**Kick-off: hydraulic glaze spraying robot**

Our central automation workshop equips the group's sanitary ware plants. Sprayers there coat bathtubs and basins by hand as they pass on an overhead conveyor, in bad air and with uneven results. We need a five-axis hydraulic robot. A skilled sprayer leads its gun through the job once, and the robot repeats it. We will build 24 a year. Our own fitters will assemble and repair them with ordinary tools.

**What it must do**
- Carry 5 kg at the gun. The three arm axes turn at 60°/s and the two gun axes at 180°/s.
- With the gun level, reach 1.5 m from the upright turning axis. At 1.1 m, cover heights from 0.7 to 1.6 m above the floor.
- Turn the whole arm through 80°, and tilt and swing the gun through 160° each.
- Follow the sprayer's hand with no more than 40 N at the gun.
- On a stop, or on loss of power or oil pressure, hold every axis where it is, with its load. No single fault may defeat the stop.

**Where it works**
- Wet glaze mist and abrasive dust, washed down regularly.
- Two shifts, 4,000 hours a year for ten years, with 50° strokes about every 1.5 seconds.
- The base may take 750 × 850 mm of floor, hoses and their couplings aside. The robot may weigh 330 kg, the limit of the plants' lifting gear.

**What it connects to**
- The oil station: 70 bar, 40 L/min, by two G1/2 hose connections.
- The control cabinet: 24 V and analogue signals, on one size 16B connector.
- The booth's glaze, atomising air and trigger air, by G1/4 couplings.
- The standard automatic gun, which has a 12 mm mounting hole.

Cabinet and oil station are separate projects. This is a middle-priced machine: spend where it saves downtime, and nowhere for looks.

# The design

**What the sprayer's hand decides**

The 40 N limit shapes the arm more than the 5 kg payload does. A led arm has to float, so its weight must be carried by something other than oil. The payload is 50 N at the gun. The other load case is the full push of each cylinder at 70 bar, which every pin and bearing must take.

| Choice | Taken | Rejected, and why |
|---|---|---|
| Carrying the leaning arm | Two tension springs beside the upright | A counterweight. The springs give 2 × 1,280 N × 87 mm = 222 N m at 35° forward (spring force estimated). A weight 0.4 m below the shoulder would need 99 kg, which breaks the 330 kg limit, and the turntable is only 100 mm below. |
| Elbow cylinder's foot | On the turntable | On the upright. The forearm would then tip with every shoulder move, and the payload would load the shoulder with 50 N × 1.59 m = 79 N m instead of at most about 50 N m. |
| Wrist drives | On the forearm's tail, with two shafts to the wrist | At the wrist. The two valve stacks alone weigh 2.6 kg, or 29 N m at 1.12 m. On the tail they balance the forearm. |

With the elbow cylinder locked, a forearm that is level when the upright stands vertical stays within about 9° of level over the shoulder's travel.

**Reach from two links**

The shoulder is 760 mm above the floor, the elbow 710 mm above that, and the wrist 1,120 mm along the forearm. With the upright 35° forward and the forearm level, the level nozzle is 407 + 1,120 + 170 = 1,697 mm out. At 1.1 m it covers at least 0.61 to 1.81 m of height.

**Five cylinders against their loads**

The arm cylinders have a 32 mm bore and a 17.5 mm rod. They push with 5.6 kN and pull with 565 mm² × 7 MPa = 3.95 kN. The wrist's have 26 and 12.7 mm, and pull with 2.83 kN. Torques are on the weaker side, before friction.

| Axis | Lever, mid / worst | Worst torque | Payload's share |
|---|---|---|---|
| Waist, ±45° | 100 / 67 mm | 264 N m | none, level swing |
| Shoulder, ±35° | 127 / 75 mm | 295 N m | 50 N m |
| Elbow, 38° up to 42° down from square to the upright | 119 / 68 mm | 270 N m | 66 N m |
| Gun pitch, 180° | 15 mm pinion, 16:30 bevels | 80 N m, rated 40 | 10 N m |
| Gun yaw, 180° | 15 mm pinion, 1:1 overall | 42 N m, rated 26 | 3 N m |

The longest rod is safe from buckling. Taking the elbow cylinder's whole 828 mm as bare rod still gives 13.8 kN against 5.6 kN.

At full speed on all axes the cylinders draw at most about 33 L/min. This counts the elbow cylinder following the shoulder, and leaves 7 L/min of the supply.

The waist spindle runs in two taper roller bearings 200 mm apart. Full push at the shoulder with full pull at the elbow, worked out below, puts up to (1,408 N m + 2.35 kN × 0.38 m) / 0.2 m = 11.5 kN on the upper one.

Standing free, the base could tip. Full push at the shoulder and full pull at the elbow turn it with up to (5.63 + 3.95) kN × 147 mm = 1,408 N m. The arm's thrust back, 1,408 N m / 0.6 m = 2.35 kN at 0.76 m above the floor, adds 1,783 N m (centre of mass estimated). The robot's weight resists with only about 760 N m. Four M12 rods, bonded into the floor, therefore hold the foot plates down. Two of them share 3,191 N m / 0.51 m = 6.3 kN, or 3.1 kN each. We order rods and resin rated for at least 6 kN each in the plant's floor, and send them with the robot.

**A wrist driven from 1.3 m away**

Each wrist cylinder moves a rack, which turns a 20-tooth pinion. A 28.6 × 1.5 mm tube carries pitch, and a 22.2 mm tubular shaft inside it carries yaw. Both are located at the wrist and slide at the tail. The payload winds the pitch tube by about 0.2°.

This layout has two costs:
- The yaw cylinder must follow every pitch move, so its stroke is 138 mm against 92 mm.
- The pitch yoke pulls 111 mm off its rack's axis. The bushes therefore stand far apart, and each carries 3.7 kN × 111 / 114 = 3.6 kN, which costs friction.

**Holding still without brakes**

Each servo valve sits on a sandwich valve, directly on its cylinder's manifold. Springs close its lock valves when supply pressure falls, and the trapped oil holds the axis. A burst supply hose drops no axis whose lock valves close. Two normally open dump valves release the pressure. Either is enough, and each has its own lead to the connector.

For teaching, solenoids open both sides of every cylinder to the return. The grip's dead-man switch feeds them; stuck closed, it alone would leave every axis loose, so it needs a second contact in series.

**Keeping glaze out**

- A pleated boot covers the greased bevel gears, and bellows cover the racks and the rods of shoulder, elbow and wrist. On wipers alone, the wrist's rods would drag in dust. Their bellows take up 24 mm when closed, where a bare rod needs only 7 mm, so these rods and the racks are 20 mm longer.
- The base's sensor board sits in an IP66 box, the tail's under a cast cover. A 1.5 mm rubber gasket seals the cover, as metal on metal would let the washing water in. For the same reason, our fitters put sealing compound between the tail's blocks, under its back plate and lid, and under the sensor covers of shoulder and elbow.
- The waist and wrist sensors are contactless. At 50° × 96/24 every 1.5 s the waist's makes 1,333 turns an hour, so 200 million turns last 150,000 hours.

**Two dozen a year: materials and processes**

Simple patterns pay at this volume; dies do not.

| Pieces | Material | Process | What it asks of the shape |
|---|---|---|---|
| Base frame | S235 | sawn and laser-cut, welded | stock sections; key holes finished after welding |
| Bearing housing, turntable | cast iron | sand cast, turned | round forms |
| Shoulder cheeks | cast iron | milled from continuous-cast bar | plain block form |
| Upright, forearm root, rear cover | A356 | sand cast, machined or drilled | draft, cores |
| Forearm shells | 5052, 2.66 mm | laser, folded, welded | two like channels |
| Manifolds, gear boxes, cylinder heads | 6061-T6 | milled, drilled | straight drillings, plugged |
| Arm cylinder caps | C45 | milled | square ends for tie rods |
| Barrels; rods | S355; chromed shaft steel | turned ends, ground bores | stock diameters |
| Pistons, glands, rack bushes | phosphor bronze | turned | plain grooves |
| Racks, pinions | 42CrMo4 | turned, toothed, hardened, ground | pinion collars kept separate, clear of the hob |

Valves, bearings, bevel gears, sensors, boots and the gun are bought.

**Hoses and leads**

Signal leads run down the 44 mm bore of the waist spindle. The two arm hoses loop up outside the base with slack for the full swing, about 0.26 m beyond its right side. Glaze and air lines meet the gun's lines at a plate on the forearm.

**Building it and opening it again**

1. Weld the frame, then hang the waist unit under its deck.
2. Pin in the waist cylinder, and fit the oil inlet and turntable.
3. Set the upright on with its cheeks, then hang the forearm in it.
4. Pin in both arm cylinders. Hook the springs on slack, and draw each up with two long M6 bolts, which also trim the balance.
5. Stack the wrist drives on the tail, then mount gun, hoses and panels.
6. At the plant, mark the floor through the foot plates and bond in the four rods. Lower the robot over them, level it on its feet, and tighten the rods' nuts with the end panels off.

Hand knobs and knurled nuts release three arm-cylinder pins. The wrist boot comes off with only its two clamps and the gun holder removed.

**Check against the memo**

| Target | Verdict |
|---|---|
| 5 kg at the gun | Met statically: every axis has at least four times the payload's torque. The elbow, the tightest, has 270 N m before friction for the payload's 66 and the forearm's own 21 |
| 60°/s and 180°/s | The oil supply suffices; speed under load and acceleration to be tested. A 50° stroke in 1.5 s needs 90°/s²; the torque for it has to be worked out from the arm's inertia |
| 1.5 m reach; 0.7 to 1.6 m height | Met: 1.70 m; 0.61 to 1.81 m |
| 80° turn; 160° gun tilt and swing | Met: 90°; 180° each |
| 40 N at the hand | Likely missed: balance errors of about 20 N each at shoulder and elbow (estimated) can add up to all 40 N, plus seal friction. A spring from the turntable to the forearm must balance the forearm's top-heaviness; its force has to be worked out with the taller valve stacks below, and the force at the hand tested |
| Hold on stop, no single fault | Holding: to be tested. No single fault: missed. Two channels guard the release of pressure, but one stuck lock valve, cross-port relief valve or bypass can let its own axis sink, and a dead-man switch stuck closed leaves every axis loose in teaching. Each lock valve, each relief valve and each port's way through the bypass needs a second valve of its kind in series, and the switch a second contact; the taller stacks add weight to the tail, and the distributor must move outward to clear the shoulder's |
| Mist and wash-down | To be tested, with the rear cover's gasket and the wrist rods' bellows in place |
| Ten years of duty | To be tested; only the contactless sensors are shown to last, by their rating. Shoulder and elbow sensors have wipers, and like seals and boots are wear parts. For 96 million strokes, the life of bearings, gears, welds and the pitch rack, which its yoke bends with up to 3.7 kN × 111 mm = 411 N m, has to be worked out before release |
| 750 × 850 mm of floor | Met: 666 × 766 mm over the feet, 810 mm long with the connector's hood |
| 330 kg | About 275 kg estimated; to be weighed |
| Oil, cabinet, booth and gun connections | Met: two G1/2 unions, one 16B connector, three G1/4 couplings, a 12 mm gun rod |
| Our fitters' ordinary tools | Not shown: the spindle nut needs a hook spanner, and a trial build and repair must prove the rest |
| Middle price | Not costed; parts and hours must be priced first |

Weak spots of this model:
- The wrist valves stand on top of the tail, so the forearm is top-heavy by an estimated 21 N m at 40° of slope. The teacher holds that until the spring does.
- The base relies on its floor rods, and must not run without them. Its steadiness at full acceleration needs a test.
- Panels, shelf, front plinth and forearm root keep square edges. Our fitters dress them by hand before painting.

The model that follows doesn't have the forearm's spring, the second valves or the dead-man switch's second contact yet. We can't release it for building until all three are in.

design.py (build123d, millimetres) builds the pieces and their assembly, and ends with product, the parts list, where each made piece names the folder of its shop programs. Its other words: bodies: what moves as one, the first standing still; joins: how the copies of a body hold; joints: a tree, each at 0 in the pose drawn; stops: copies that meet at the end of a range; loops: pins that close a linkage; couples: gears, screws, belts and cables; springs: their two ends; cables: drawn only; order: each copy with the way it comes from, and how far; show: about six seconds of the product at work; slings: cloth or cord fast to two bodies; yearly: how many are made in a year; spec: the ratings, loads, sizes and flows of such a product; drives: what moves each axis; tools: tool points with their payload. Part 1 of 6:

FILE: design.py
"""The control cabinet and the oil station are separate."""

import functools
import math

from build123d import *


# ---------------------------------------------------------------- sizes

WAIST_Y, SHOULDER_Z, UPRIGHT_L, FOREARM_L, SHAFT_Z = 95, 760, 710, 1120, 76
WAIST_POSE, LEAN_POSE, SLOPE_POSE, YAW_POSE = -18, 2, 21, 45
WAIST_SWING, SHOULDER_SWING, ELBOW_SWING, WRIST_SWING, PITCH_DOWN = 45, 35, 40, 90, 25

# Fits
RING, SEAT, PRESS, PLAY = 0.01, 0.02, 0.04, 0.04  # interference in a ball bearing, of other rings and dowels, and of bushes and large cups; play of a running fit
LEAD, DRAFT, CAST_STOCK = 0.5, 1.2, 2.5  # lead-in chamfer; draft of castings, and their stock for machining

# Threads: major diameter, pitch, core drill, clearance hole. G1/8 to G1/2 are ISO 228 ports; 3/4-16 is UNF.
THREADS = {
    "M3": (3, 0.5, 2.5, 3.4), "M4": (4, 0.7, 3.3, 4.5), "M5": (5, 0.8, 4.2, 5.5), "M6": (6, 1, 5, 6.6),
    "M8": (8, 1.25, 6.8, 9), "M10": (10, 1.5, 8.5, 11), "M12": (12, 1.75, 10.2, 13.5), "M20": (20, 2.5, 17.5, 22),
    "M10x0.75": (10, 0.75, 9.2, 10.5), "M14x1.5": (14, 1.5, 12.5, 15), "M16x1.5": (16, 1.5, 14.5, 17),
    "M18x1.5": (18, 1.5, 16.5, 19), "M32x1.5": (32, 1.5, 30.5, 33), "M80x2": (80, 2, 78, 81), "3/4-16": (19.05, 1.588, 17.5, 20),
    "G1/8": (9.73, 0.907, 8.8, 10), "G1/4": (13.16, 1.337, 11.8, 13.5), "G3/8": (16.66, 1.337, 15, 17), "G1/2": (20.96, 1.814, 19, 21.5),
}
CAP_HEADS = {3: 5.5, 4: 7, 5: 8.5, 6: 10, 8: 13, 10: 16}
BUTTON_HEADS = {3: (5.7, 1.65), 4: (7.6, 2.2), 5: (9.5, 2.75), 6: (10.5, 3.3)}
NUTS = {"M5": (8, 4.7), "M6": (10, 5.2), "M8": (13, 6.8), "M20": (30, 18), "M14x1.5": (21, 7), "M10": (16, 5), "M10x0.75": (16, 5), "G1/2": (27, 8)}

# Base; plates and sections have the shop's inch sizes
BASE_W, BASE_L = 630, 730
PLINTH_Z, PLINTH_H, PLINTH_FLANGE, PLINTH_WALL = 95, 101.6, 50.8, 6.35
PLINTH_MID, PLINTH_TOP = PLINTH_Z + PLINTH_H / 2, PLINTH_Z + PLINTH_H
DECK_Z, DECK_T, DECK_OVER = 585, 12.7, 12
POST, POST_WALL, POST_H = 50.8, 4.76, DECK_Z - PLINTH_TOP
RAIL_W, RAIL_T = 38.1, 9.525
PANEL_T, PANEL_LIP, PANEL_BEND, PANEL_GAP, PANEL_SCREW_Z, PANEL_HOLE = 1.9, 11, 2, 1, 146, 11
PANEL_SET = PANEL_T + RAIL_T
SIDE_SCREWS, END_SCREWS = (-308, 0, 308), (-248, 248)
FOOT_IN, FOOT_D, FOOT_H, FOOT_STEM, FOOT_PLATE, FOOT_PLATE_T = 32, 100, 22, 110, 110, 9.53
FLOOR_ROD_IN = 88  # from the plinth's outside to the M12 rods that hold the base to the floor
HATCH_T, HATCH_H, HATCH_SCREW_Z, HATCH_RIM, WINDOW_H = 6.35, 92, 38, 12, 58
REAR_HATCH_L, SIDE_HATCH_L, SIDE_HATCH_X = 280, 230, 178
HOOD_X, HOOD_L, HOOD_H, HOOD_OUT, HOOD_SCREWS = -48, 93.5, 54, 56, (103, 32)  # housing size 16B
REAR_UNIONS, SIDE_UNIONS, UNION_L = (50, 92), (-25, 25), (115, 60)
SHELF_W, SHELF_L, SHELF_T, SHELF_Y = 590, 120, 6.35, -120
INLET_X, INLET_Y, INLET_W, INLET_L, INLET_H, INLET_PORT_X, INLET_SCREWS = sum(REAR_UNIONS) / 2, 4, 100, 116, 49, 21, (84, 96)
LANE_Z, DUMPS_Y, WAIST_TAP_Y, DUMP_CAVITY = 14, (-30, 8), 38, (14.3, 15, 27.6)  # cavity SAE-08: depths of thread, side port and nose
DUMP_SEAL = (20.6, 2.5)  # SAE J1926 recess for the cartridge's O-ring
FEED_D, FEED_WALL, FEED_BEND, FEED_ANGLE = 12.7, 1.5, 26, 75  # the steel pipes from the rear unions to the inlet block
UNION_TAIL, STUD_COUPLING_L, FEED_SEAT, FEED_NUT = 66, 20, 7, (22, 9, 6)  # cutting-ring fittings; the nut's flats, thread and collar
BOARD_L, BOARD_W, BOARD_T, BOARD_CORNER, BOARD_HOLES, BOARD_POST, BASE_BOARD_X = 90, 80, 1.6, 2, (80, 70), 10, -230
HARNESS_PLUG, SENSOR_PLUGS, COIL_PLUGS = (0, -33), [(-22, 31), (0, 31), (22, 31)], [(-38, 10), (-38, -10), (38, 10)]
GRIP_PLUG = (24, 9)
CASE, CASE_WALL, CASE_FLOOR, CASE_LID, CASE_LID_SCREWS, CASE_SCREWS = (122, 120, 75), 3, 8, 9, (106, 104), [(0, -51), (0, 51)]  # the base board's box
CASE_GLAND_Z, CASE_GLAND_PITCH = 52, 26

# Waist: taper roller bearings 32016 and a lip seal 100 x 125 x 12
WAIST_BEARING, WAIST_BEARING_Z = (80, 125, 29), (366, 566)
HOUSING_D, HOUSING_BORE, HOUSING_Z, HOUSING_TOP = 150, 112, 360, 610
HOUSING_FLANGE, HOUSING_FOOT, FLANGE_T, HOUSING_PCD = 250, 250, 20, 210
SPINDLE_HEAD, SPINDLE_END, SPINDLE_BORE, SPINDLE_Z, SPINDLE_TOP, SPINDLE_PCD = 100, 70, 44.45, 265, 635, 76
CRANK_R, CRANK_Z, CRANK_H, CRANK_HUB, CRANK_TAIL, TAIL_ANGLE = 100, 286, 60, 100, 112, 192
CLAMP_HALF, CLAMP_Y, CLAMP_SLIT, CLAMP_SCREWS = 34, 60, 7, [(49.5, 15), (49.5, 45)]
KEY_W, KEY_H, KEY_L, KEY_SUNK = 20, 12, 56, 7.5  # DIN 6885 A
ANCHOR_XY, LUG_T = (-222, -274), 12.7
BALL_EYE, EYE_WASHER = (28, 13, 16, 23), (40, 2)  # GE 16 LO: outside, width of the outer and the inner ring, ball; the washer on each side
BUFFER_R, BUFFER_D, BUFFER_H = 89, 40, 16
BUFFER_BLOCK, BUFFER_SCREWS, BUFFER_DOWEL = (48, 44, 66), [(-13, 16), (13, 16)], (0, 34)
WAIST_TEETH, WAIST_SENSOR_ANGLE, WAIST_GEAR_Z, WAIST_GEAR_FACE, GEAR_FACE = 96, 78, 266, 8, 6
BRACKET_T, BRACKET_BEND, BRACKET_W = 2.66, 3, 36

# Turntable and shoulder
TABLE_D, TABLE_Z, TABLE_TOP, TABLE_RECESS, TABLE_WELL = 350, 615, 660, (320, 12), (96, 10.5)
TABLE_CAP_D, TABLE_CAP_T, TABLE_CAP_PCD, GASKET_T, GASKET_SQUEEZE = 126, 6.35, 111, 1.5, 0.25  # it shuts the well
WAIST_LEADS, WAIST_LEADS_PCD, WAIST_GLAND_H = (4, 5, 5, 6.5, 4), 15, 16  # shoulder sensor, elbow valve, shoulder valve, tail harness, elbow sensor
CHEEK_IN, CHEEK_OUT, CHEEK_HALF, CHEEK_TOP = 108, 142, 70, 51
CHEEK_FOOT_IN, CHEEK_FOOT_HALF, CHEEK_FOOT_T = 94, 100, 18
CHEEK_SCREWS = [(x, y) for x in (106, 130) for y in (-86, 86)]
GUARD_T, GUARD_SCREWS_Z = 4.76, (-6, 32)
SHOULDER_BEARING, SHOULDER_BEARING_X, SHOULDER_SPACER = (35, 62, 18), 119, 45  # 32007
CAP_D, CAP_PCD, CAP_T, SHIM = 94, 80, 8, 0.5
DRUM_FLANGE_X, DRUM_FLANGE_D, DRUM_FLANGE_T, DRUM_D, DRUM_END, DRUM_WALL = 188, 165, 12, 135, 285, 1.52
DRUM_X, DRUM_LIP, DRUM_CORNER, DISC_D, DISC_PCD = DRUM_FLANGE_X + DRUM_FLANGE_T, 12, 6, 122, 108
DRUM_MARK = (4, 4)  # the hole in the flange's rim: across and deep
CLEVIS_Y, CLEVIS_Z, CLEVIS_W, CLEVIS_R, CLEVIS_BASE, CLEVIS_SCREW_X = 140, 715, 56, 20, (104, 50, 14), 41
PAD, PAD_Y = (38, 44, 10), 88

# Upright and elbow
COLUMN_IN, COLUMN_OUT, COLUMN_HALF, COLUMN_WALL, COLUMN_RIM = 44, 82, 46, 12, 10
HEEL = [(COLUMN_HALF, 50), (125, -8), (125, -22), (40, -55)]
HUB_D, WEB_Z, SHOULDER_LUG, CLIP_Z = 64, (250, 580), (-15, 510), 312
GUSSET_Z, WEB_T, RELIEF = (460, 565), 16, 20
ELBOW_BEARING, ELBOW_BEARING_X, ELBOW_HUB_HALF = (30, 55, 13), 49, 33  # 6006
ELBOW_CAP_D, ELBOW_CAP_T, ELBOW_CAP_PCD = 90, 13, 72
ELBOW_DRUM_D, ELBOW_DRUM_BORE, ELBOW_DRUM_PCD, ELBOW_COVER_L = 56, 34, 45, 40
HUB_PIN, ELBOW_PIN_X, HUB_PLAY = (8, 60), 20, 0.03
SADDLE_HALF, SADDLE_T, SADDLE_Z, ELBOW_PADS_Y = 22, 18, -68, (72, -112)  # the elbow's stops: down and up, along the forearm
CABLE_CLIPS_Z, CABLE_CLIP_Y = (160, 300), -8

# Balance springs: from posts on the cheeks to brackets on the upright. They carry the leaning arm; the tail balances the forearm.
SPRING_X, SPRING_ANCHOR, SPRING_PIN, SPRING_D, SPRING_WIRE, SPRING_COILS = 125, (-5, 128), (-26, 650), 46, 7.5, 44
SPRING_START, SPRING_END = 20, 24  # the crowns of its hooks, from the lower pin and from the upper one
SPRING_FREE = round(SPRING_COILS * SPRING_WIRE + 2 * (SPRING_D - SPRING_WIRE))
# Each hook lies on a round saddle, which two bolts hold to a hanger. The upper bolts are long enough to let the spring go slack, and never twist it.
HANGER, HANGER_BOLT_Y, HANGER_BOLTS = (13, 36, 24), 10.5, (55, 130)  # the bolts' lengths: below, above
HOOK_BAR_D, HOOK_BAR_ROOT, HOOK_BAR_L, HOOK_BAR_END, HOOK_BAR_GROOVE = 22, 19, 29, 9, 8
STAND_FOOT, STAND_R, STAND_W, STAND_SLOT, STAND_SCREW_Y = (84, 10), 12, 26, (14, 25), 32
HANG_W, HANG_T, HANG_Z, HANG_SCREWS_Z = 32, 14, (584, 636, 664), (596, 622)
GUIDE_D, GUIDE_WALL, GUIDE_L, GUIDE_SEATS = (6.35, 9.525), 1.5, 330, (6.4, 9.6)  # rod, tube

BORE, ROD_D, BARREL_D, BARREL_END, SPIGOT_L, PISTON_L = 32, 17.462, 41.275, 40, 10, 24
BLOCK, TIE, CAP_Z, CAP_H, HEAD_H, GLAND_D, GLAND_OUT = 60, 21, 28, 30, 44, 26, 10
BARREL_Z = CAP_Z + CAP_H - SPIGOT_L
STROKES, CLOSED = (150, 190, 190), (347, 470, 638)  # waist, shoulder, elbow; closed: from pin to pin
PIN_D, BUSH_D, EYE_T, EYE_R = 16, 20, 20, 20
FORK_GAP, FORK_W, FORK_R, FORK_L, FORK_SLOT, FORK_THREAD = 20.4, 45.8, 18, 72, 46, 22
MANIFOLD_W, MANIFOLD_T, MANIFOLD_Z, VALVE_Z, HEAD_PORT_Z = 50, 45, (-130, 42), -52, 16
MANIFOLD_Y = -(BLOCK + MANIFOLD_T) / 2
MANIFOLD_SCREW, INLET_PITCH, PIPE_D, PIPE_END, PIPE_BORE = (11.5, 33), 26, 25.4, 14, 7
DISTRIBUTOR_X, DISTRIBUTOR_H, DISTRIBUTOR_BAR, RISERS_X, FEEDS_Z = (97, 167), 100, 28, (113, 146), (77, 23)
VALVE_SCREWS, VALVE_PORT, VALVE_BASE, BYPASS_T = (42.8, 34.2), 7.95, 24, 22  # ISO 10372 size 02
VALVE_PIN_AT, VALVE_PIN, VALVE_PIN_HOLE = (-9.9, 12.7), (2.4, 2), (3.5, 3)  # its locating pin, on the side of port P (+Y)
SOLENOID_D, SOLENOID_L = 20, 30
KNOB_D, KNOB_NECK, KNOB_HUB, KNOB_T = 62, 26, 12, 16

# Forearm
ARM_W, ARM_H, TIP_H, SHELL_T, SHELL_BEND = 70, 106, 80, 2.66, 3
ROOT_REAR, ROOT_FRONT, ROOT_KEEL, ROOT_WALL, ELBOW_LUG = -218, 245, 8, 6, (120, -16)
COUPLING_Y, COUPLING_PLATE, COUPLINGS, GRIP_SOCKET = 800, (8, 70, 44), (-22, 0, 22), -46
ROOT_PAD, STRAP_Y, STRAP = ((-205, 34), (-90, 60), 4), -75, (1.5, 8)  # the pad's ends, each (y, width), and its height
SIDE_PLATE, SIDE_PLATE_Y = (240, 62, 1.52), 628
SHELL_SPIGOT, SHELL_PLAY = 6, 0.3  # root and nose reach into the shells, and locate them for welding
TUBE_D, TUBE_WALL, TUBE_HEXES, SOCKET = 28.575, 1.5, (24, 22), (34, 35, 8)  # pitch; a socket's diameter, length and seat
HEX_PLAY = 0.1  # across the flats of the rear hexagon, which slides
SHAFT_D, SHAFT_WALL, SHAFT_END_Y, STUB_D, STUB_END, STUB_GRIP = 22.225, 2.7, -170, 17.462, 15, 30  # yaw
STUB_KEY = (5, 5, 40, 3)  # DIN 6885 A: width, height, length, sunk

# Wrist drives on the tail
BOX_L, CARRIER_L, UNIT_PITCH, RACK_Y, STUDS = 55, 24, 162, -29.5, (50, 91)
STACK_DOWELS, STACK_DOWEL = [(-29.5, 0), (29.5, 0)], (5, 16)
MOUNT_W, MOUNT_Z, MOUNT_T, MOUNT_SPIGOT, MOUNT_SCREWS = 34, (-17, 14), 3, (27, 2), [(-12.5, -11.5), (12.5, -11.5)]  # from the potentiometer's axis
POCKET_L, POCKET_Z, LID, LID_SCREWS, LID_GLAND_Y = 66, -9, (50, 4.76), [(-10, -76), (10, -76)], -48  # under the tail spacer
PINION_BEARING, BOX_LIP, PINION_COLLAR = (25, 47, 12), 4, (31, 4)  # 6005, and the collar that its inner ring abuts
RACK_MODULE, PINION_TEETH, RACK_D, RACK_Z, RACK_L, RACK_SEAT, RACK_BUSH = 1.5, 20, 25, 25.5, 336, 19, (29, 24)
BUSH_RELIEF = (23.1, 1.65)  # bored off centre, so that the rack's teeth pass clear
BUSH_COLLAR, BUSH_PLAY, BUSH_SCREW, BUSH_SCREW_SUNK = (33, 5), (0.03, 0.06), (5.5, 2), 0.5  # play in the box and on the rack; the screw, from the ear's end and the rack's axis
RACK_KEY, RACK_KEY_Z, GREASE_Z = (5, 5, 14, 3), -10, 15  # DIN 6885 A: width, height, length, sunk; the grease nipple, from the pinion's axis
RACK_BOOT_D, RACK_BOOT_WALL, RACK_BOOT_FOLDS = (28, 50), 0.5, 14  # disc bellows: inside and outside
RACK_EARS, EAR_Z = ((-46, 92), (-46, 80)), 6  # pitch, yaw: the bushes stand far apart, as the yoke pulls off the rack's axis
PINION_R, RACK_PITCH = RACK_MODULE * PINION_TEETH / 2, math.pi * RACK_MODULE
DRIVE_TEETH, DRIVE_HUB, DRIVE_L, DRIVE_SCREW_Z, SENSOR_TEETH = 36, 33, 20, 15.5, 24
SENSOR_DROP = (DRIVE_TEETH + SENSOR_TEETH) / 2
BED_T, BED_X, BED_SCREWS, BED_CAP_SCREWS, BED_DOWELS = 12.7, (-45, 160), (24, 34), [(151, -7), (151, 7)], [(0, 0), (143, 0)]
STEADY_T, STEADY_SCREWS = 6.35, (-13, 13)
STEADY_COLLAR, RAM_BOOT_D = (26, 5), (24, 40)  # the collar's diameter and length; the disc bellows on the rod: inside and outside
RAM_BLOCK, RAM_TIE, RAM_BORE, RAM_ROD, RAM_BARREL, RAM_END, RAM_PISTON, RAM_GLAND = 40, 14, 26, 12.7, 31.75, 31, 14, 21
RAM_HEAD_X, RAM_CAP_X, RAM_BARREL_X, RAM_PORTS_X, RAM_SCREWS_X = (-38, 2), (108, 160), (-14, 138), (-17, 143), (-29, 153)
RAM_PORT_Z, RAM_SCREW_Z, BLEED_PORT, TEST_PORT = 5.5, -6.5, (146, 3), (42, 33)  # the last two: on the rear of cap and tower
RAM_Z = ARM_H / 2 + BED_T + RAM_BLOCK / 2
YOKE_X, YOKE_T, YOKE_W, YOKE_STEP, YOKE_HEAD, YOKE_TOE = -78, 22, 40, 14, 13, 23  # rod drawn in; the head juts toward the rod
RAM_OUT, STOP_SLEEVE = (14, 14 + 16 * RACK_PITCH), 52  # pitch, yaw; the sleeve shortens the pitch's stroke
TOWER_X, TOWER_Y, TOWER_Z, TOWER_VALVE, TOWER_INLET_Z, BYPASS_H = (24, 106), (-8, 58), (22, 56), (66, 30), 36, 67
BACK_Y, BACK_T = ROOT_REAR - UNIT_PITCH - BOX_L - CARRIER_L, 6.35
COVER_W, COVER_H, COVER_Z, COVER_FLANGE, COVER_DEPTH, COVER_WALL = 300, 176, 62, 5, 104, 5
COVER_FOOT, COVER_FACE = (268, 146), (254, 132)
COVER_SCREWS = [(x, z) for x in (-142, 142) for z in (-57, 57)] + [(x, z) for x in (-66, 66) for z in (-81, 81)]
NAME_PLATE, NAME_PLATE_AT = (116, 50, 0.91), (8, -5)
TAIL_BOARD_AT, TAIL_GLANDS, HARNESS_SOCKET, FILTER_SCREWS = (80, 15), [(-70, -32), (-70, -4), (116, -42), (84, -42)], (0, -54), [(-118, -42), (-118, -7)]
WEIGHT, WEIGHT_AT, WEIGHT_SCREWS, WEIGHTS = (72, 44, 12.7), (-76, 38), [(-20, 0), (20, 0)], 1  # they trim the forearm for the gun in use; there is room for six

# Wrist, from the crossing of its axes
NOSE_Y, NOSE_FLANGE, NOSE_FACE, NOSE_HALF, NOSE_H = -125, 10, -50, 31, 56
NOSE_SCREWS, NOSE_RING_SCREWS = [(y, z) for y in (-95, -66) for z in (-21.5, 21.5)], (48, 42)
NOSE_BEARING, NOSE_BEARINGS_Z = (30, 47, 9), (50, 112)  # 6906, back from the crossing
SHANK_NEEDLES, SHANK_NEEDLES_Z, IDLER_NEEDLES, IDLER_NEEDLES_X = (17, 23, 12), (34, 100), (12, 18, 12), (-9, 6)  # HK 1712, HK 1212
WRIST_CHEEK_T, WRIST_CHEEK_R, WRIST_CHEEK_BOSS = 8, 29, (36, 3)
WRIST_BEARING, YAW_BEARING = (12, 28, 8), (15, 32, 9)  # 6001, 6002
PITCH_BEVELS, YAW_BEVELS, BEVEL_LASH = (2.5, 16, 30, 7.5), (2, 16, 30, 11), 0.04  # module, teeth, teeth, face; backlash in modules
PINION_FRONT, PINION_HEX_Z, SHANK_END, SHANK_PINS_Z, WASHER_T = 32.5, (127, 149), 186, (163, 177), 1
SHANK_SHIM, SHANK_FLOAT = (22, 1), 0.1  # across and thick; it is chosen at a dry fit, to leave the yaw shaft this end play
KNUCKLE_HALF, KNUCKLE_T, KNUCKLE_Z, KNUCKLE_ARM_T, KNUCKLE_R = 24, 44, (-100, -45), 6, 40
KNUCKLE_SCREWS, CROWN_PCD, CROWN_SCREWS = [(y, z) for y in (-16, 16) for z in (-56, -82)], 48, 8
BEVEL_HUB, BEVEL_PIN, BEVEL_PIN_Z, BEVEL_HUB_Z, IDLER_X, IDLER_FLOAT = 26, 6, 37.5, 44, (-10, 19), 0.3
RETAINER_T, RETAINER_SCREWS = 3.04, (34, 32)
SPINDLE_SEAL, SEAL_CAP_T, SEAL_CAP_RIM = (15, 26, 7), 12, 1.5
# The wrist's boot: its seats on nose and knuckle, and its folds, which fan out from the line where the cuffs' planes meet.
# A row for each inner fold: its near and far side from that line, and its width. The outer folds stand out by BOOT_PLEAT.
CUFF_D, CUFF_L, BOOT_WALL, BOOT_PLEAT, BAND = (84, 66), (12, SEAL_CAP_T - SEAL_CAP_RIM), 1.5, (-16, 7, 5), (9, 0.7, 0.3)  # the clamp's width, thickness and bite
BOOT_FOLDS = [(58, 146, 88), (63, 154, 88), (70, 173, 90), (80, 190, 90), (80, 180, 90), (74, 146, 74), (70, 137, 72)]
HOLDER, HOLDER_Z, HOLDER_PIN_Z, LINK_Z, LINK_L, LINK_ANGLE, LINK_T = 50, (-165, -114), -123, -138, 76, 35, 9.53
GUN_ROD_D, GUN_COLLAR, GUN_FLAT, GUN_DROP = 12, 28, 5, 21
LINK_DOWELS_R, LINK_DOWEL, GRIP_SEAT_Z = (18, 10), (5, 16), -148  # from the link's two screws
GUN_TILTS = (0, 22.5, 45, 67.5)  # the link's settings on the holder, nose down
GUN_Y, GUN_Z = LINK_L * math.cos(math.radians(LINK_ANGLE)), LINK_Z - LINK_L * math.sin(math.radians(LINK_ANGLE))
SENSOR_D, SENSOR_L, SENSOR_SHAFT, SENSOR_SHAFT_L, COUPLER_L = 22, 20, 6, 22, 28

UP, DOWN, RIGHT, LEFT, FORE, AFT = (0, 0, 1), (0, 0, -1), (1, 0, 0), (-1, 0, 0), (0, 1, 0), (0, -1, 0)
SIDES = (-1, 1)
BELOW, ABOVE = (Align.CENTER, Align.CENTER, Align.MAX), (Align.CENTER, Align.CENTER, Align.MIN)


# ---------------------------------------------------------------- patterns and features

def facing(at, way, across=None):
    """A place whose z points out of the work along way."""
    return Location(Plane(origin=at, z_dir=way, x_dir=across or (UP if abs(way[0]) > 0.9 else RIGHT)))


def spots(way, level, points):
    """Places on the face at level that looks along way; points are the two other coordinates."""
    axis = [abs(v) for v in way].index(1)
    return [facing((*p[:axis], level, *p[axis:]), way) for p in points]


def grid(a, b, about=(0, 0)):
    return [(about[0] + i * a / 2, about[1] + j * b / 2) for i in SIDES for j in SIDES]


def polar(radius, angle):
    return radius * math.cos(math.radians(angle)), radius * math.sin(math.radians(angle))


def ring(pcd, count, start=0):
    return [polar(pcd / 2, start + 360 * k / count) for k in range(count)]


def block(xs, ys, zs, mode=Mode.ADD):
    with Locations((sum(xs) / 2, sum(ys) / 2, sum(zs) / 2)):
        Box(abs(xs[1] - xs[0]), abs(ys[1] - ys[0]), abs(zs[1] - zs[0]), mode=mode)


def boss(places, d, height):
    with Locations(*places):
        Cylinder(d / 2, height, align=ABOVE)


def drill(places, d, depth, point=False):
    with Locations(*places):
        Cylinder(d / 2, depth, align=BELOW, mode=Mode.SUBTRACT)
    if point:
        with Locations(*[place * Pos(0, 0, -depth) for place in places]):
            Cone(0, d / 2, 0.3 * d, align=BELOW, mode=Mode.SUBTRACT)


def lead_in(places, d, size=LEAD):
    with Locations(*places):
        Cone(d / 2, d / 2 + size, size, align=BELOW, mode=Mode.SUBTRACT)


def ream(places, d, depth, point=False):
    """A hole that fits; a blind one is drilled a little deeper."""
    drill(places, d, depth)
    if point:
        drill(places, round(d - 0.2, 1), depth + 0.5, point=True)


def bore(places, d, depth):
    ream(places, d, depth)
    lead_in(places, d)


def tap(places, size, depth, through=False):
    d, pitch, core, _ = THREADS[size]
    drill(places, d, depth)
    if not through:
        drill(places, core, depth + 2 * pitch, point=True)


def clear(places, size, depth):
    drill(places, THREADS[size][3], depth)


def counterbore(places, size, depth):
    d = THREADS[size][0]
    clear(places, size, depth)
    drill(places, CAP_HEADS[d] + 1.5, d + 0.5)


def countersink(places, size, depth):
    d, _, _, hole = THREADS[size]
    clear(places, size, depth)
    lead_in(places, hole, (2.24 * d - hole) / 2)


def revolved(points, mode=Mode.ADD):
    """A half section of (radius, z) turned about Z."""
    with BuildSketch(Plane.XZ, mode=Mode.PRIVATE) as half:
        with BuildLine():
            Polyline(*points, close=True)
        make_face()
    revolve(half.sketch, Axis.Z, mode=mode)


def stepped(start, steps, edge, sign):
    """The outline of diameters, each (d, z where it ends), with chamfers on ends and open shoulders."""
    radii, ends, points = [sign * d / 2 for d, _ in steps], [start] + [z for _, z in steps], []
    for k, r in enumerate(radii):
        for z, others, inward in ((ends[k], radii[:k], 1), (ends[k + 1], radii[k + 1:], -1)):
            size = min(edge, (ends[k + 1] - ends[k]) / 3)
            if size and all(other < r - 1.9 * size for other in others):
                points += [(r - size, z), (r, z + inward * size)][::inward]
            else:
                points.append((r, z))
    return [(abs(r), z) for r, z in points]


def turned(start, outside, inside=None, edge=LEAD):
    """A turned body along Z from its outer and inner diameters."""
    inner = stepped(start, inside, edge, -1) if inside else [(0, start), (0, outside[-1][1])]
    revolved(stepped(start, outside, edge, 1) + inner[::-1])


def groove(z, width, d_from, d_to):
    a, b = z - width / 2, z + width / 2
    revolved([(d_from / 2, a), (d_to / 2, a), (d_to / 2, b), (d_from / 2, b)], Mode.SUBTRACT)


def keyway(width, reach, length):
    """Broached in a bore along Z, toward +X."""
    block((0, reach), (-width / 2, width / 2), (0, length), Mode.SUBTRACT)


def keyseat(key, d, z):
    """Milled in a shaft along Z, on its +X side; on its -X side if d is negative."""
    width, height, length, sunk = key
    with BuildSketch(Plane.YZ.offset(d / 2 - math.copysign(sunk, d)), mode=Mode.PRIVATE) as outline:
        with Locations((0, z)):
            SlotOverall(length, width, rotation=90)
    extrude(outline.sketch, math.copysign(height, d), mode=Mode.SUBTRACT)


def hex_hole(across, length):
    """Broached in a bore along Z."""
    hexagon(across, 0, length, Mode.SUBTRACT)


def square_tube(plane, width, height, wall):
    with BuildSketch(plane, mode=Mode.PRIVATE) as section:
        RectangleRounded(width, height, 2 * wall)
        RectangleRounded(width - 2 * wall, height - 2 * wall, wall, mode=Mode.SUBTRACT)
    return section.sketch


def hexagon(across, z0, z1, mode=Mode.ADD):
    with BuildSketch(Plane.XY.offset(z0), mode=Mode.PRIVATE) as outline:
        RegularPolygon(across / 2, 6, major_radius=False)
    extrude(outline.sketch, z1 - z0, mode=mode)


def spur_outline(module, teeth, z):
    """Involute teeth of 20 degrees, one of them on +X."""
    pitch_r = module * teeth / 2
    base_r, tip_r, root_r = pitch_r * math.cos(math.radians(20)), pitch_r + module, pitch_r - 1.25 * module
    involute = lambda r: math.tan(a := math.acos(min(base_r / r, 1))) - a
    half = lambda r: math.degrees((math.pi - 0.12) / (2 * teeth) + involute(pitch_r) - involute(r))
    low = max(base_r, root_r)
    with BuildSketch(Plane.XY.offset(z), mode=Mode.PRIVATE) as outline:
        with BuildLine():
            for k in range(teeth):
                mid, step = 360 * k / teeth, 360 / teeth
                for side in SIDES:
                    ThreePointArc(*[polar(r, mid + side * half(r)) for r in (low, pitch_r, tip_r)])
                    if low > root_r:
                        Line(polar(root_r, mid + side * half(low)), polar(low, mid + side * half(low)))
                ThreePointArc(*[polar(tip_r, mid + f * half(tip_r)) for f in (-1, 0, 1)])
                ThreePointArc(*[polar(root_r, mid + a) for a in (half(low), step / 2, step - half(low))])
        make_face()
    return outline.sketch


BEVEL_FLANK = (-1.2, -0.55, -0.25, 0, 0.3, 0.6, 1.1)  # heights on a tooth, in modules


def bevel_teeth(module, teeth, mate, face, back, phase=0.0):
    """A straight bevel gear along +Z, its apex at the origin; phase 0 has a tooth on +X."""
    cone, far = math.atan2(teeth, mate), module * math.hypot(teeth, mate) / 2
    toe = 1 - face / far
    heel = lambda h: (far * math.sin(cone) + h * math.cos(cone), far * math.cos(cone) - h * math.sin(cone))
    tip, rim = heel(0.9 * module), heel(-1.5 * module)
    revolved([(0, toe * rim[1]), (toe * rim[0], toe * rim[1]), (toe * tip[0], toe * tip[1]), tip, rim, (rim[0], back), (0, back)])
    pitch_r = far * math.tan(cone)
    base_r = pitch_r * math.cos(math.radians(20))
    involute = lambda r: math.tan(a := math.acos(min(base_r / r, 1))) - a
    half_gap = lambda r: (math.pi + BEVEL_LASH) * module / (4 * pitch_r) - involute(pitch_r) + involute(r)
    flank = [(r * math.cos(half_gap(r)) - pitch_r, r * math.sin(half_gap(r))) for r in (pitch_r + h * module for h in BEVEL_FLANK)]
    gap = [Vector(heel(h)[0], side * w, heel(h)[1]) for side in SIDES for h, w in flank[::side]]
    cutter = Solid.make_loft([Wire.make_polygon([p * f for p in gap]) for f in (toe - 0.05, 1.08)], ruled=True)
    with Locations(*[Rot(0, 0, 360 * (k + 0.5 + phase) / teeth) for k in range(teeth)]):
        add(cutter, mode=Mode.SUBTRACT)


def link_outline(plane, a, ra, b, rb):
    """Two circles and the tangents between them."""
    a, b = Vector(*a), Vector(*b)
    heading = math.degrees(math.atan2((b - a).Y, (b - a).X))
    flare = math.degrees(math.acos((ra - rb) / (b - a).length))
    on = lambda centre, r, angle: centre + Vector(*polar(r, heading + angle))
    with BuildSketch(plane, mode=Mode.PRIVATE) as outline:
        with BuildLine():
            ThreePointArc(on(a, ra, flare), on(a, ra, 180), on(a, ra, -flare))
            ThreePointArc(on(b, rb, flare), on(b, rb, 0), on(b, rb, -flare))
            for side in SIDES:
                Line(on(a, ra, side * flare), on(b, rb, side * flare))
        make_face()
    return outline.sketch


def plate(length, width, thickness, corner=3):
    with BuildSketch(mode=Mode.PRIVATE) as outline:
        RectangleRounded(length, width, corner)
    extrude(outline.sketch, thickness)


def tongue(plane, radius, length):
    """A round end about the origin on a straight shank that runs down."""
    with BuildSketch(plane, mode=Mode.PRIVATE) as outline:
        Circle(radius)
        Rectangle(2 * radius, length, align=(Align.CENTER, Align.MAX))
    return outline.sketch


def folded(plane, centre_line, thickness, radius):
    """The section of a bent sheet, from the corners of its middle line."""
    with BuildSketch(plane, mode=Mode.PRIVATE) as section:
        with BuildLine():
            FilletPolyline(*centre_line, radius=radius + thickness / 2)
        trace(line_width=thickness)
    return section.sketch.clean()


# ---------------------------------------------------------------- base

def hatch_screws(length):
    return [(x, y) for x in (HATCH_RIM - length / 2, 0, length / 2 - HATCH_RIM) for y in (-HATCH_SCREW_Z, HATCH_SCREW_Z)]


def plinth(length, hatch_length=0, hatch_x=0):
    """A mitred channel along X; its web's outside is z = 0, and its flanges point up."""
    half = PLINTH_H / 2
    with BuildPart() as channel:
        with BuildSketch(Plane.XZ.offset(-half)):
            Trapezoid(length, PLINTH_FLANGE, 45, align=(Align.CENTER, Align.MIN))
        extrude(amount=PLINTH_H)
        block((-length, length), (PLINTH_WALL - half, half - PLINTH_WALL), (PLINTH_WALL, length), Mode.SUBTRACT)
        clear(spots(FORE, half, [(side * (length / 2 - FOOT_IN), FOOT_IN) for side in SIDES]), "M20", PLINTH_H)
        if hatch_length:
            with BuildSketch():
                with Locations((hatch_x, 0)):
                    RectangleRounded(hatch_length - 4 * HATCH_RIM, WINDOW_H, 10)
            extrude(amount=PLINTH_WALL, mode=Mode.SUBTRACT)
            tap(spots(DOWN, 0, [(hatch_x + x, y) for x, y in hatch_screws(hatch_length)]), "M5", PLINTH_WALL, through=True)
    return channel.part


def make_side_plinth():
    return plinth(BASE_L, SIDE_HATCH_L, SIDE_HATCH_X)


def make_rear_plinth():
    return plinth(BASE_W, REAR_HATCH_L)


def make_front_plinth():
    return plinth(BASE_W)


def make_foot_plate():
    with BuildPart() as pad:
        plate(FOOT_PLATE, FOOT_PLATE, FOOT_PLATE_T)
        tap(spots(UP, FOOT_PLATE_T, [(FOOT_PLATE / 2 - FOOT_IN,) * 2]), "M20", FOOT_PLATE_T, through=True)
        clear(spots(UP, FOOT_PLATE_T, [(FOOT_PLATE / 2 - FLOOR_ROD_IN,) * 2]), "M12", FOOT_PLATE_T)
    return pad.part


def make_foot():
    rim, neck = 8, 18
    with BuildPart() as foot:
        revolved([(0, 0), (FOOT_D / 2 - 1, 0), (FOOT_D / 2, 1), (FOOT_D / 2, rim), (neck, FOOT_H - 3), (neck, FOOT_H), (0, FOOT_H)])
        tap(spots(UP, FOOT_H, [(0, 0)]), "M20", FOOT_H, through=True)
    return foot.part


def make_post():
    with BuildPart() as post:
        extrude(square_tube(Plane.XY, POST, POST, POST_WALL), POST_H)
    return post.part


def make_panel_rail():
    with BuildPart() as rail:
        block((-RAIL_W / 2, RAIL_W / 2), (0, RAIL_T), (-POST_H / 2, POST_H / 2))
        tap(spots(AFT, 0, [(0, side * PANEL_SCREW_Z) for side in SIDES]), "M8", RAIL_T, through=True)
    return rail.part


def make_deck():
    with BuildPart() as deck:
        plate(BASE_W + 2 * DECK_OVER, BASE_L + 2 * DECK_OVER, DECK_T, 5)
        drill(spots(UP, DECK_T, [(0, WAIST_Y)]), HOUSING_D + 0.6, DECK_T)
        countersink(spots(UP, DECK_T, [(x, WAIST_Y + y) for x, y in ring(HOUSING_PCD, 8)]), "M10", DECK_T)
    return deck.part


def panel_screws(columns):
    return [(x, side * PANEL_SCREW_Z) for x in columns for side in SIDES]


def panel(span, columns):
    """A sheet with a lip folded back at each end; its outside is y = 0."""
    x, y = span / 2 - PANEL_SET - PANEL_T / 2, PANEL_T / 2
    with BuildPart() as sheet:
        extrude(folded(Plane.XY, [(-x, PANEL_LIP), (-x, y), (x, y), (x, PANEL_LIP)], PANEL_T, PANEL_BEND), POST_H / 2 - PANEL_GAP, both=True)
        drill(spots(AFT, 0, panel_screws(columns)), PANEL_HOLE, PANEL_T)
    return sheet.part


def make_side_panel():
    return panel(BASE_L, SIDE_SCREWS)


def make_end_panel():
    return panel(BASE_W, END_SCREWS)


def hatch(length, unions=(), hood=False):
    with BuildPart() as cover:
        plate(length, HATCH_H, HATCH_T)
        clear(spots(UP, HATCH_T, hatch_screws(length)), "M5", HATCH_T)
        if unions:
            tap(spots(UP, HATCH_T, [(x, 0) for x in unions]), "G1/2", HATCH_T, through=True)
        if hood:
            with BuildSketch():
                with Locations((HOOD_X, 0)):
                    RectangleRounded(86, 35, 3)  # cut-out of housing size 16B
            extrude(amount=HATCH_T, mode=Mode.SUBTRACT)
            tap(spots(UP, HATCH_T, grid(*HOOD_SCREWS, (HOOD_X, 0))), "M4", HATCH_T, through=True)
    return cover.part


def make_connection_plate():
    return hatch(REAR_HATCH_L, REAR_UNIONS, hood=True)


def make_hose_plate():
    return hatch(SIDE_HATCH_L, SIDE_UNIONS)


def make_blank_plate():
    return hatch(SIDE_HATCH_L)


def make_shelf():
    with BuildPart() as shelf:
        plate(SHELF_W, SHELF_L, SHELF_T)
        tap(spots(UP, SHELF_T, grid(*INLET_SCREWS, (INLET_X, INLET_Y))), "M6", SHELF_T, through=True)
        clear(spots(UP, SHELF_T, [(BASE_BOARD_X + x, y) for x, y in CASE_SCREWS]), "M5", SHELF_T)
    return shelf.part


def make_inlet_block():
    """Pressure (-X) and return (+X) run through; either dump valve joins them, and the waist taps both."""
    lanes, (threaded, side_port, nose) = [(side * INLET_PORT_X, LANE_Z) for side in SIDES], DUMP_CAVITY
    with BuildPart() as body:
        block((-INLET_W / 2, INLET_W / 2), (-INLET_L / 2, INLET_L / 2), (0, INLET_H))
        tap(spots(AFT, -INLET_L / 2, lanes), "G3/8", 13)
        tap(spots(FORE, INLET_L / 2, lanes), "G1/4", 12)
        drill(spots(AFT, -INLET_L / 2, lanes) + spots(FORE, INLET_L / 2, lanes), 11.8, INLET_L / 2, point=True)
        risers = spots(UP, INLET_H, [(x, WAIST_TAP_Y) for x, _ in lanes] + [(-INLET_PORT_X, y) for y in DUMPS_Y])  # the last two: pressure switch and gauge port
        tap(risers, "G1/8", 10)
        drill(risers, 8.8, INLET_H - LANE_Z, point=True)
        cavity = spots(UP, INLET_H, [(INLET_PORT_X, y) for y in DUMPS_Y])  # SAE-08: pressure at its side, return under its nose
        ream(cavity, *DUMP_SEAL)
        tap(cavity, "3/4-16", threaded)
        ream(cavity, 12.7, nose)
        drill(cavity, 11, INLET_H - LANE_Z, point=True)
        bridge = spots(LEFT, -INLET_W / 2, [(y, INLET_H - side_port) for y in DUMPS_Y])
        tap(bridge, "G1/8", 9)
        drill(bridge, 8.8, INLET_W / 2 + INLET_PORT_X - 16, point=True)
        drill(bridge, 7.5, INLET_W / 2 + INLET_PORT_X - 4, point=True)
        clear(spots(UP, INLET_H, grid(*INLET_SCREWS)), "M6", INLET_H)
    return body.part


FEED_START = UNION_TAIL - FEED_SEAT - HATCH_T - BASE_L / 2
FEED_RUN, FEED_RISE = SHELF_Y + INLET_Y - INLET_L / 2 - STUD_COUPLING_L + FEED_SEAT - FEED_START, PLINTH_TOP + SHELF_T + LANE_Z - PLINTH_MID
FEED_LEG = (FEED_RUN - FEED_RISE / math.tan(math.radians(FEED_ANGLE))) / 2


def make_inlet_pipe():
    """It climbs along +Y from a rear union to its lane in the inlet block. Its ends are trimmed to the welded frame before the cutting rings are set."""
    with BuildPart() as pipe:
        with BuildLine(Plane.YZ):
            FilletPolyline((0, 0), (FEED_LEG, 0), (FEED_RUN - FEED_LEG, FEED_RISE), (FEED_RUN, FEED_RISE), radius=FEED_BEND)
        with BuildSketch(Plane.XZ):
            Circle(FEED_D / 2)
            Circle(FEED_D / 2 - FEED_WALL, mode=Mode.SUBTRACT)
        sweep()
    return pipe.part


def make_sensor_board():
    with BuildPart() as board:
        plate(BOARD_L, BOARD_W, BOARD_T, BOARD_CORNER)
        drill(spots(UP, BOARD_T, grid(*BOARD_HOLES)), 3.2, BOARD_T)
    return board.part


def make_anchor_lug():
    """It fits round the inner corner of the rear left post; the origin is the waist cylinder's pin."""
    x, y = (PANEL_SET + POST - span / 2 - at for span, at in zip((BASE_W, BASE_L), ANCHOR_XY))
    grip, wing = 32, 20
    with BuildPart() as lug:
        with BuildSketch():
            Polygon((x, y), (x, y - grip), (x + wing, y - grip), polar(EYE_R, -25), polar(EYE_R, 115), (x - grip, y + wing), (x - grip, y), align=None)
            Circle(EYE_R)
        extrude(amount=LUG_T)
        ream(spots(UP, LUG_T, [(0, 0)]), PIN_D, LUG_T)
    return lug.part


# ---------------------------------------------------------------- waist

CRANK_MID = math.degrees(math.atan2(ANCHOR_XY[1] - WAIST_Y, ANCHOR_XY[0])) + 78  # square to the rod at mid-stroke
BUFFER_BLOCKS = [Rot(0, 0, CRANK_MID + TAIL_ANGLE + side * WAIST_SWING) * Pos(BUFFER_R, side * (FORK_R + BUFFER_H), HOUSING_Z) * Rot(0, 0, 90 - 90 * side) for side in SIDES]
CRANK_PIN_Z = CRANK_Z + CRANK_H / 2
WAIST_SENSOR_R, WAIST_BRACKET_R, WAIST_BRACKET_SCREWS = (WAIST_TEETH + SENSOR_TEETH) / 2, 80, [(99, -9), (99, 9)]
WAIST_SENSOR_Z = WAIST_GEAR_Z + 7 - SENSOR_SHAFT_L
KEY_REACH = SPINDLE_END / 2 + KEY_H - KEY_SUNK + 0.3
WAIST_BRACKET = Rot(0, 0, CRANK_MID + WAIST_SENSOR_ANGLE)


def housing_outline():
    r, rf, rt, draft = HOUSING_D / 2, HOUSING_FOOT / 2, HOUSING_FLANGE / 2, 2
    foot_top, flange_low = HOUSING_Z + FLANGE_T, DECK_Z - FLANGE_T
    return [(rf, HOUSING_Z), (rf, foot_top), (r + 6, foot_top + draft), (r, foot_top + 8), (r, flange_low - 8), (r + 6, flange_low - draft),
            (rt, flange_low), (rt, DECK_Z), (r, DECK_Z), (r, HOUSING_TOP - 1), (r - 1, HOUSING_TOP)]


def make_bearing_housing():
    (_, seat, width), (low, high) = WAIST_BEARING, WAIST_BEARING_Z
    with BuildPart() as housing:
        revolved(housing_outline() + stepped(HOUSING_Z, [(seat - PRESS, low + width), (HOUSING_BORE, high), (seat - PRESS, HOUSING_TOP)], 1, -1)[::-1])
        tap(spots(UP, DECK_Z, ring(HOUSING_PCD, 8)), "M10", FLANGE_T + 2, through=True)
        for seat in BUFFER_BLOCKS:
            tap([seat * place for place in spots(DOWN, 0, BUFFER_SCREWS)], "M10", FLANGE_T + 2, through=True)
            ream([seat * place for place in spots(DOWN, 0, [BUFFER_DOWEL])], 8 + SEAT, 13, point=True)
        tap([WAIST_BRACKET * place for place in spots(DOWN, HOUSING_Z, WAIST_BRACKET_SCREWS)], "M5", 10)
    return housing.part


def make_spindle():
    (d, _, width), (low, high) = WAIST_BEARING, WAIST_BEARING_Z
    with BuildPart() as spindle:
        turned(SPINDLE_Z, [(SPINDLE_END - PLAY, CRANK_Z + CRANK_H), (d, low + 2), (d - 3, low + 7), (d + SEAT, high + width), (SPINDLE_HEAD - PLAY, SPINDLE_TOP)],
               [(SPINDLE_BORE, SPINDLE_TOP)], 1)
        tap(spots(UP, SPINDLE_TOP, ring(SPINDLE_PCD, 8, 22.5 - CRANK_MID)), "M10", 20)
        with BuildSketch(Plane.YZ.offset(SPINDLE_END / 2 - KEY_SUNK)):
            with Locations((0, CRANK_PIN_Z)):
                SlotOverall(KEY_L, KEY_W, rotation=90)
        extrude(amount=KEY_H, mode=Mode.SUBTRACT)
    return spindle.part


def make_crank():
    """The arm points along +X; the tail swings between the two buffers; two screws draw the slit hub tight on the spindle."""
    seat, thickness, _, _ = BALL_EYE
    arm = (CRANK_H - thickness) / 2
    with BuildPart() as crank:
        with BuildSketch() as outline:
            Circle(CRANK_HUB / 2)
            Rectangle(2 * CLAMP_HALF, CLAMP_Y, align=(Align.CENTER, Align.MIN))
            Rectangle(CRANK_TAIL, 2 * FORK_R, rotation=TAIL_ANGLE, align=(Align.MIN, Align.CENTER))
            fillet([v for v in outline.vertices() if abs(math.hypot(v.X, v.Y) - CRANK_HUB / 2) < 0.1 and v.X < CLAMP_HALF + 1], 10)
        extrude(amount=CRANK_H)
        with BuildSketch(Plane.XY.offset(arm)) as outline:
            Circle(CRANK_HUB / 2)
            with Locations((CRANK_R / 2, 0)):
                SlotOverall(CRANK_R + 2 * FORK_R, 2 * FORK_R)
            fillet([v for v in outline.vertices() if abs(math.hypot(v.X, v.Y) - CRANK_HUB / 2) < 0.1 and v.X > 0], 10)
        extrude(amount=thickness)
        bore(spots(UP, CRANK_H, [(0, 0)]), SPINDLE_END, CRANK_H)
        keyway(KEY_W, KEY_REACH, CRANK_H)
        block((-CLAMP_SLIT / 2, CLAMP_SLIT / 2), (SPINDLE_END / 2 - 1, CLAMP_Y), (0, CRANK_H), Mode.SUBTRACT)
        bore(spots(UP, arm + thickness, [(CRANK_R, 0)]), seat - SEAT, thickness)
        clear(spots(RIGHT, CLAMP_HALF, CLAMP_SCREWS), "M10", CLAMP_HALF)
        tap(spots(LEFT, -CLAMP_HALF, CLAMP_SCREWS), "M10", CLAMP_HALF, through=True)
    return crank.part


def make_eye_washer():
    """One lies on each side of a spherical bearing, or both on one side where the welded lugs stand 2 mm off; they also limit the cylinder's roll."""
    d, thickness = EYE_WASHER
    with BuildPart() as washer:
        Cylinder(d / 2, thickness, align=ABOVE)
        drill(spots(UP, thickness, [(0, 0)]), PIN_D + 0.3, thickness)
    return washer.part


def make_buffer_block():
    """It hangs under the housing's foot, z = 0, and backs a buffer on its face y = 0."""
    width, length, height = BUFFER_BLOCK
    with BuildPart() as body:
        block((-width / 2, width / 2), (0, length), (-height, 0))
        clear(spots(UP, 0, BUFFER_SCREWS), "M10", height)
        ream(spots(UP, 0, [BUFFER_DOWEL]), 8 - SEAT, 12, point=True)
        tap(spots(AFT, 0, [(0, CRANK_PIN_Z - HOUSING_Z)]), "M8", 12)
    return body.part

def make_waist_gear():
    hub, height = 88, CRANK_Z - WAIST_GEAR_Z
    with BuildPart() as gear:
        extrude(spur_outline(1, WAIST_TEETH, 0), WAIST_GEAR_FACE)
        Cylinder(hub / 2, height, align=ABOVE)
        bore(spots(UP, height, [(0, 0)]), SPINDLE_END, height)
        tap(spots(FORE, hub / 2, [(0, 14)]), "M5", 12, through=True)
    return gear.part


WAIST_BRACKET_LINE = [(WAIST_BRACKET_R + 30, HOUSING_Z - BRACKET_T / 2), (WAIST_BRACKET_R, HOUSING_Z - BRACKET_T / 2),
                      (WAIST_BRACKET_R, WAIST_SENSOR_Z + BRACKET_T / 2), (WAIST_SENSOR_R - 14, WAIST_SENSOR_Z + BRACKET_T / 2)]


def make_waist_sensor_bracket():
    with BuildPart() as bracket:
        extrude(folded(Plane.XZ, WAIST_BRACKET_LINE, BRACKET_T, BRACKET_BEND), BRACKET_W / 2, both=True)
        clear(spots(UP, HOUSING_Z, WAIST_BRACKET_SCREWS), "M5", BRACKET_T)
        clear(spots(DOWN, WAIST_SENSOR_Z, [(WAIST_SENSOR_R, 0)]), "M10x0.75", BRACKET_T)
    return bracket.part


# ---------------------------------------------------------------- turntable and shoulder

CHEEK_BASE = TABLE_TOP - SHOULDER_Z
CHEEK_MID = (CHEEK_IN + CHEEK_OUT) / 2
CHEEK_DOWELS = [(CHEEK_MID, side * 50) for side in SIDES]
CLEVIS_SCREWS = [(side * CLEVIS_SCREW_X, 0) for side in SIDES]
TABLE_HOLE, TABLE_CAP_SCREWS = 52, ring(TABLE_CAP_PCD, 4, 45)
EYE_X = SPRING_X - 8  # where the springs' upper pins bear
STAND_SCREWS = [(SPRING_X, SPRING_ANCHOR[0] + side * STAND_SCREW_Y) for side in SIDES]


def make_turntable():
    (recess_d, recess_h), (well_d, well_h) = TABLE_RECESS, TABLE_WELL
    with BuildPart() as table:
        turned(TABLE_Z, [(TABLE_D, TABLE_TOP)], [(SPINDLE_HEAD, SPINDLE_TOP), (TABLE_HOLE, TABLE_TOP - well_h), (well_d, TABLE_TOP)], 1)  # 100 H7 register
        revolved([(0, TABLE_Z), (recess_d / 2, TABLE_Z), (recess_d / 2 - recess_h / 2, TABLE_Z + recess_h), (0, TABLE_Z + recess_h)], Mode.SUBTRACT)
        lead_in(spots(DOWN, TABLE_Z + recess_h, [(0, 0)]), SPINDLE_HEAD, 1)
        clear(spots(UP, TABLE_TOP - well_h, ring(SPINDLE_PCD, 8, 22.5)), "M10", TABLE_TOP - well_h - SPINDLE_TOP)
        tap(spots(UP, TABLE_TOP, [(side * x, y) for side in SIDES for x, y in CHEEK_SCREWS]), "M10", 21)
        tap(spots(UP, TABLE_TOP, [(x, side * CLEVIS_Y) for side in SIDES for x, _ in CLEVIS_SCREWS]), "M10", 21)
        ream(spots(UP, TABLE_TOP, [(side * x, y) for side in SIDES for x, y in CHEEK_DOWELS]), 8 - SEAT, 14)
        tap(spots(UP, TABLE_TOP, TABLE_CAP_SCREWS), "M5", 11)
    return table.part


def make_table_cap():
    """It shuts the well and the hollow spindle; the leads pass through its gland."""
    with BuildPart() as cap:
        Cylinder(TABLE_CAP_D / 2, TABLE_CAP_T, align=ABOVE)
        tap(spots(UP, TABLE_CAP_T, [(0, 0)]), "M32x1.5", TABLE_CAP_T, through=True)
        clear(spots(UP, TABLE_CAP_T, TABLE_CAP_SCREWS), "M5", TABLE_CAP_T)
    return cap.part


def make_table_gasket():
    with BuildPart() as gasket:
        Cylinder(TABLE_CAP_D / 2, GASKET_T, align=ABOVE)
        drill(spots(UP, GASKET_T, [(0, 0)]), TABLE_WELL[0], GASKET_T)
        clear(spots(UP, GASKET_T, TABLE_CAP_SCREWS), "M5", GASKET_T)
    return gasket.part


def cheek_outline(plane, foot_only=False):
    with BuildSketch(plane, mode=Mode.PRIVATE) as outline:
        with Locations((0, CHEEK_BASE)):
            Rectangle(2 * CHEEK_FOOT_HALF, CHEEK_FOOT_T, align=(Align.CENTER, Align.MIN))
            if not foot_only:
                Rectangle(2 * CHEEK_HALF, CHEEK_TOP - CHEEK_BASE, align=(Align.CENTER, Align.MIN))
                fillet(outline.vertices().group_by(Axis.Y)[-1], 5)
                fillet([v for v in outline.vertices().group_by(Axis.Y)[1] if abs(v.X) < CHEEK_FOOT_HALF], 8)
    return outline.sketch


def make_right_cheek():
    """The origin is the middle of the shoulder axis; the spring's post stands on its top."""
    with BuildPart() as cheek:
        extrude(cheek_outline(Plane.YZ.offset(CHEEK_IN)), CHEEK_OUT - CHEEK_IN)
        extrude(cheek_outline(Plane.YZ.offset(CHEEK_FOOT_IN), foot_only=True), CHEEK_IN - CHEEK_FOOT_IN)
        bore(spots(RIGHT, CHEEK_OUT, [(0, 0)]), SHOULDER_BEARING[1] - SEAT, CHEEK_OUT - CHEEK_IN)
        tap(spots(RIGHT, CHEEK_OUT, ring(CAP_PCD, 4)), "M6", 14)
        tap(spots(UP, CHEEK_TOP, STAND_SCREWS), "M8", 13)
        clear(spots(DOWN, CHEEK_BASE, CHEEK_SCREWS), "M10", CHEEK_FOOT_T)
        ream(spots(DOWN, CHEEK_BASE, CHEEK_DOWELS), 8 + SEAT, 14, point=True)
        tap(spots(AFT, -CHEEK_HALF, [(CHEEK_MID, z) for z in GUARD_SCREWS_Z]), "M8", 13)
    return cheek.part


def make_left_cheek():
    with BuildPart() as cheek:
        add(mirror(make_right_cheek(), Plane.YZ, mode=Mode.PRIVATE))
    return cheek.part


def make_guard_strip():
    with BuildPart() as strip:
        plate(CHEEK_OUT - CHEEK_IN, 86, GUARD_T)
        clear(spots(UP, GUARD_T, [(0, z - sum(GUARD_SCREWS_Z) / 2) for z in GUARD_SCREWS_Z]), "M8", GUARD_T)
    return strip.part
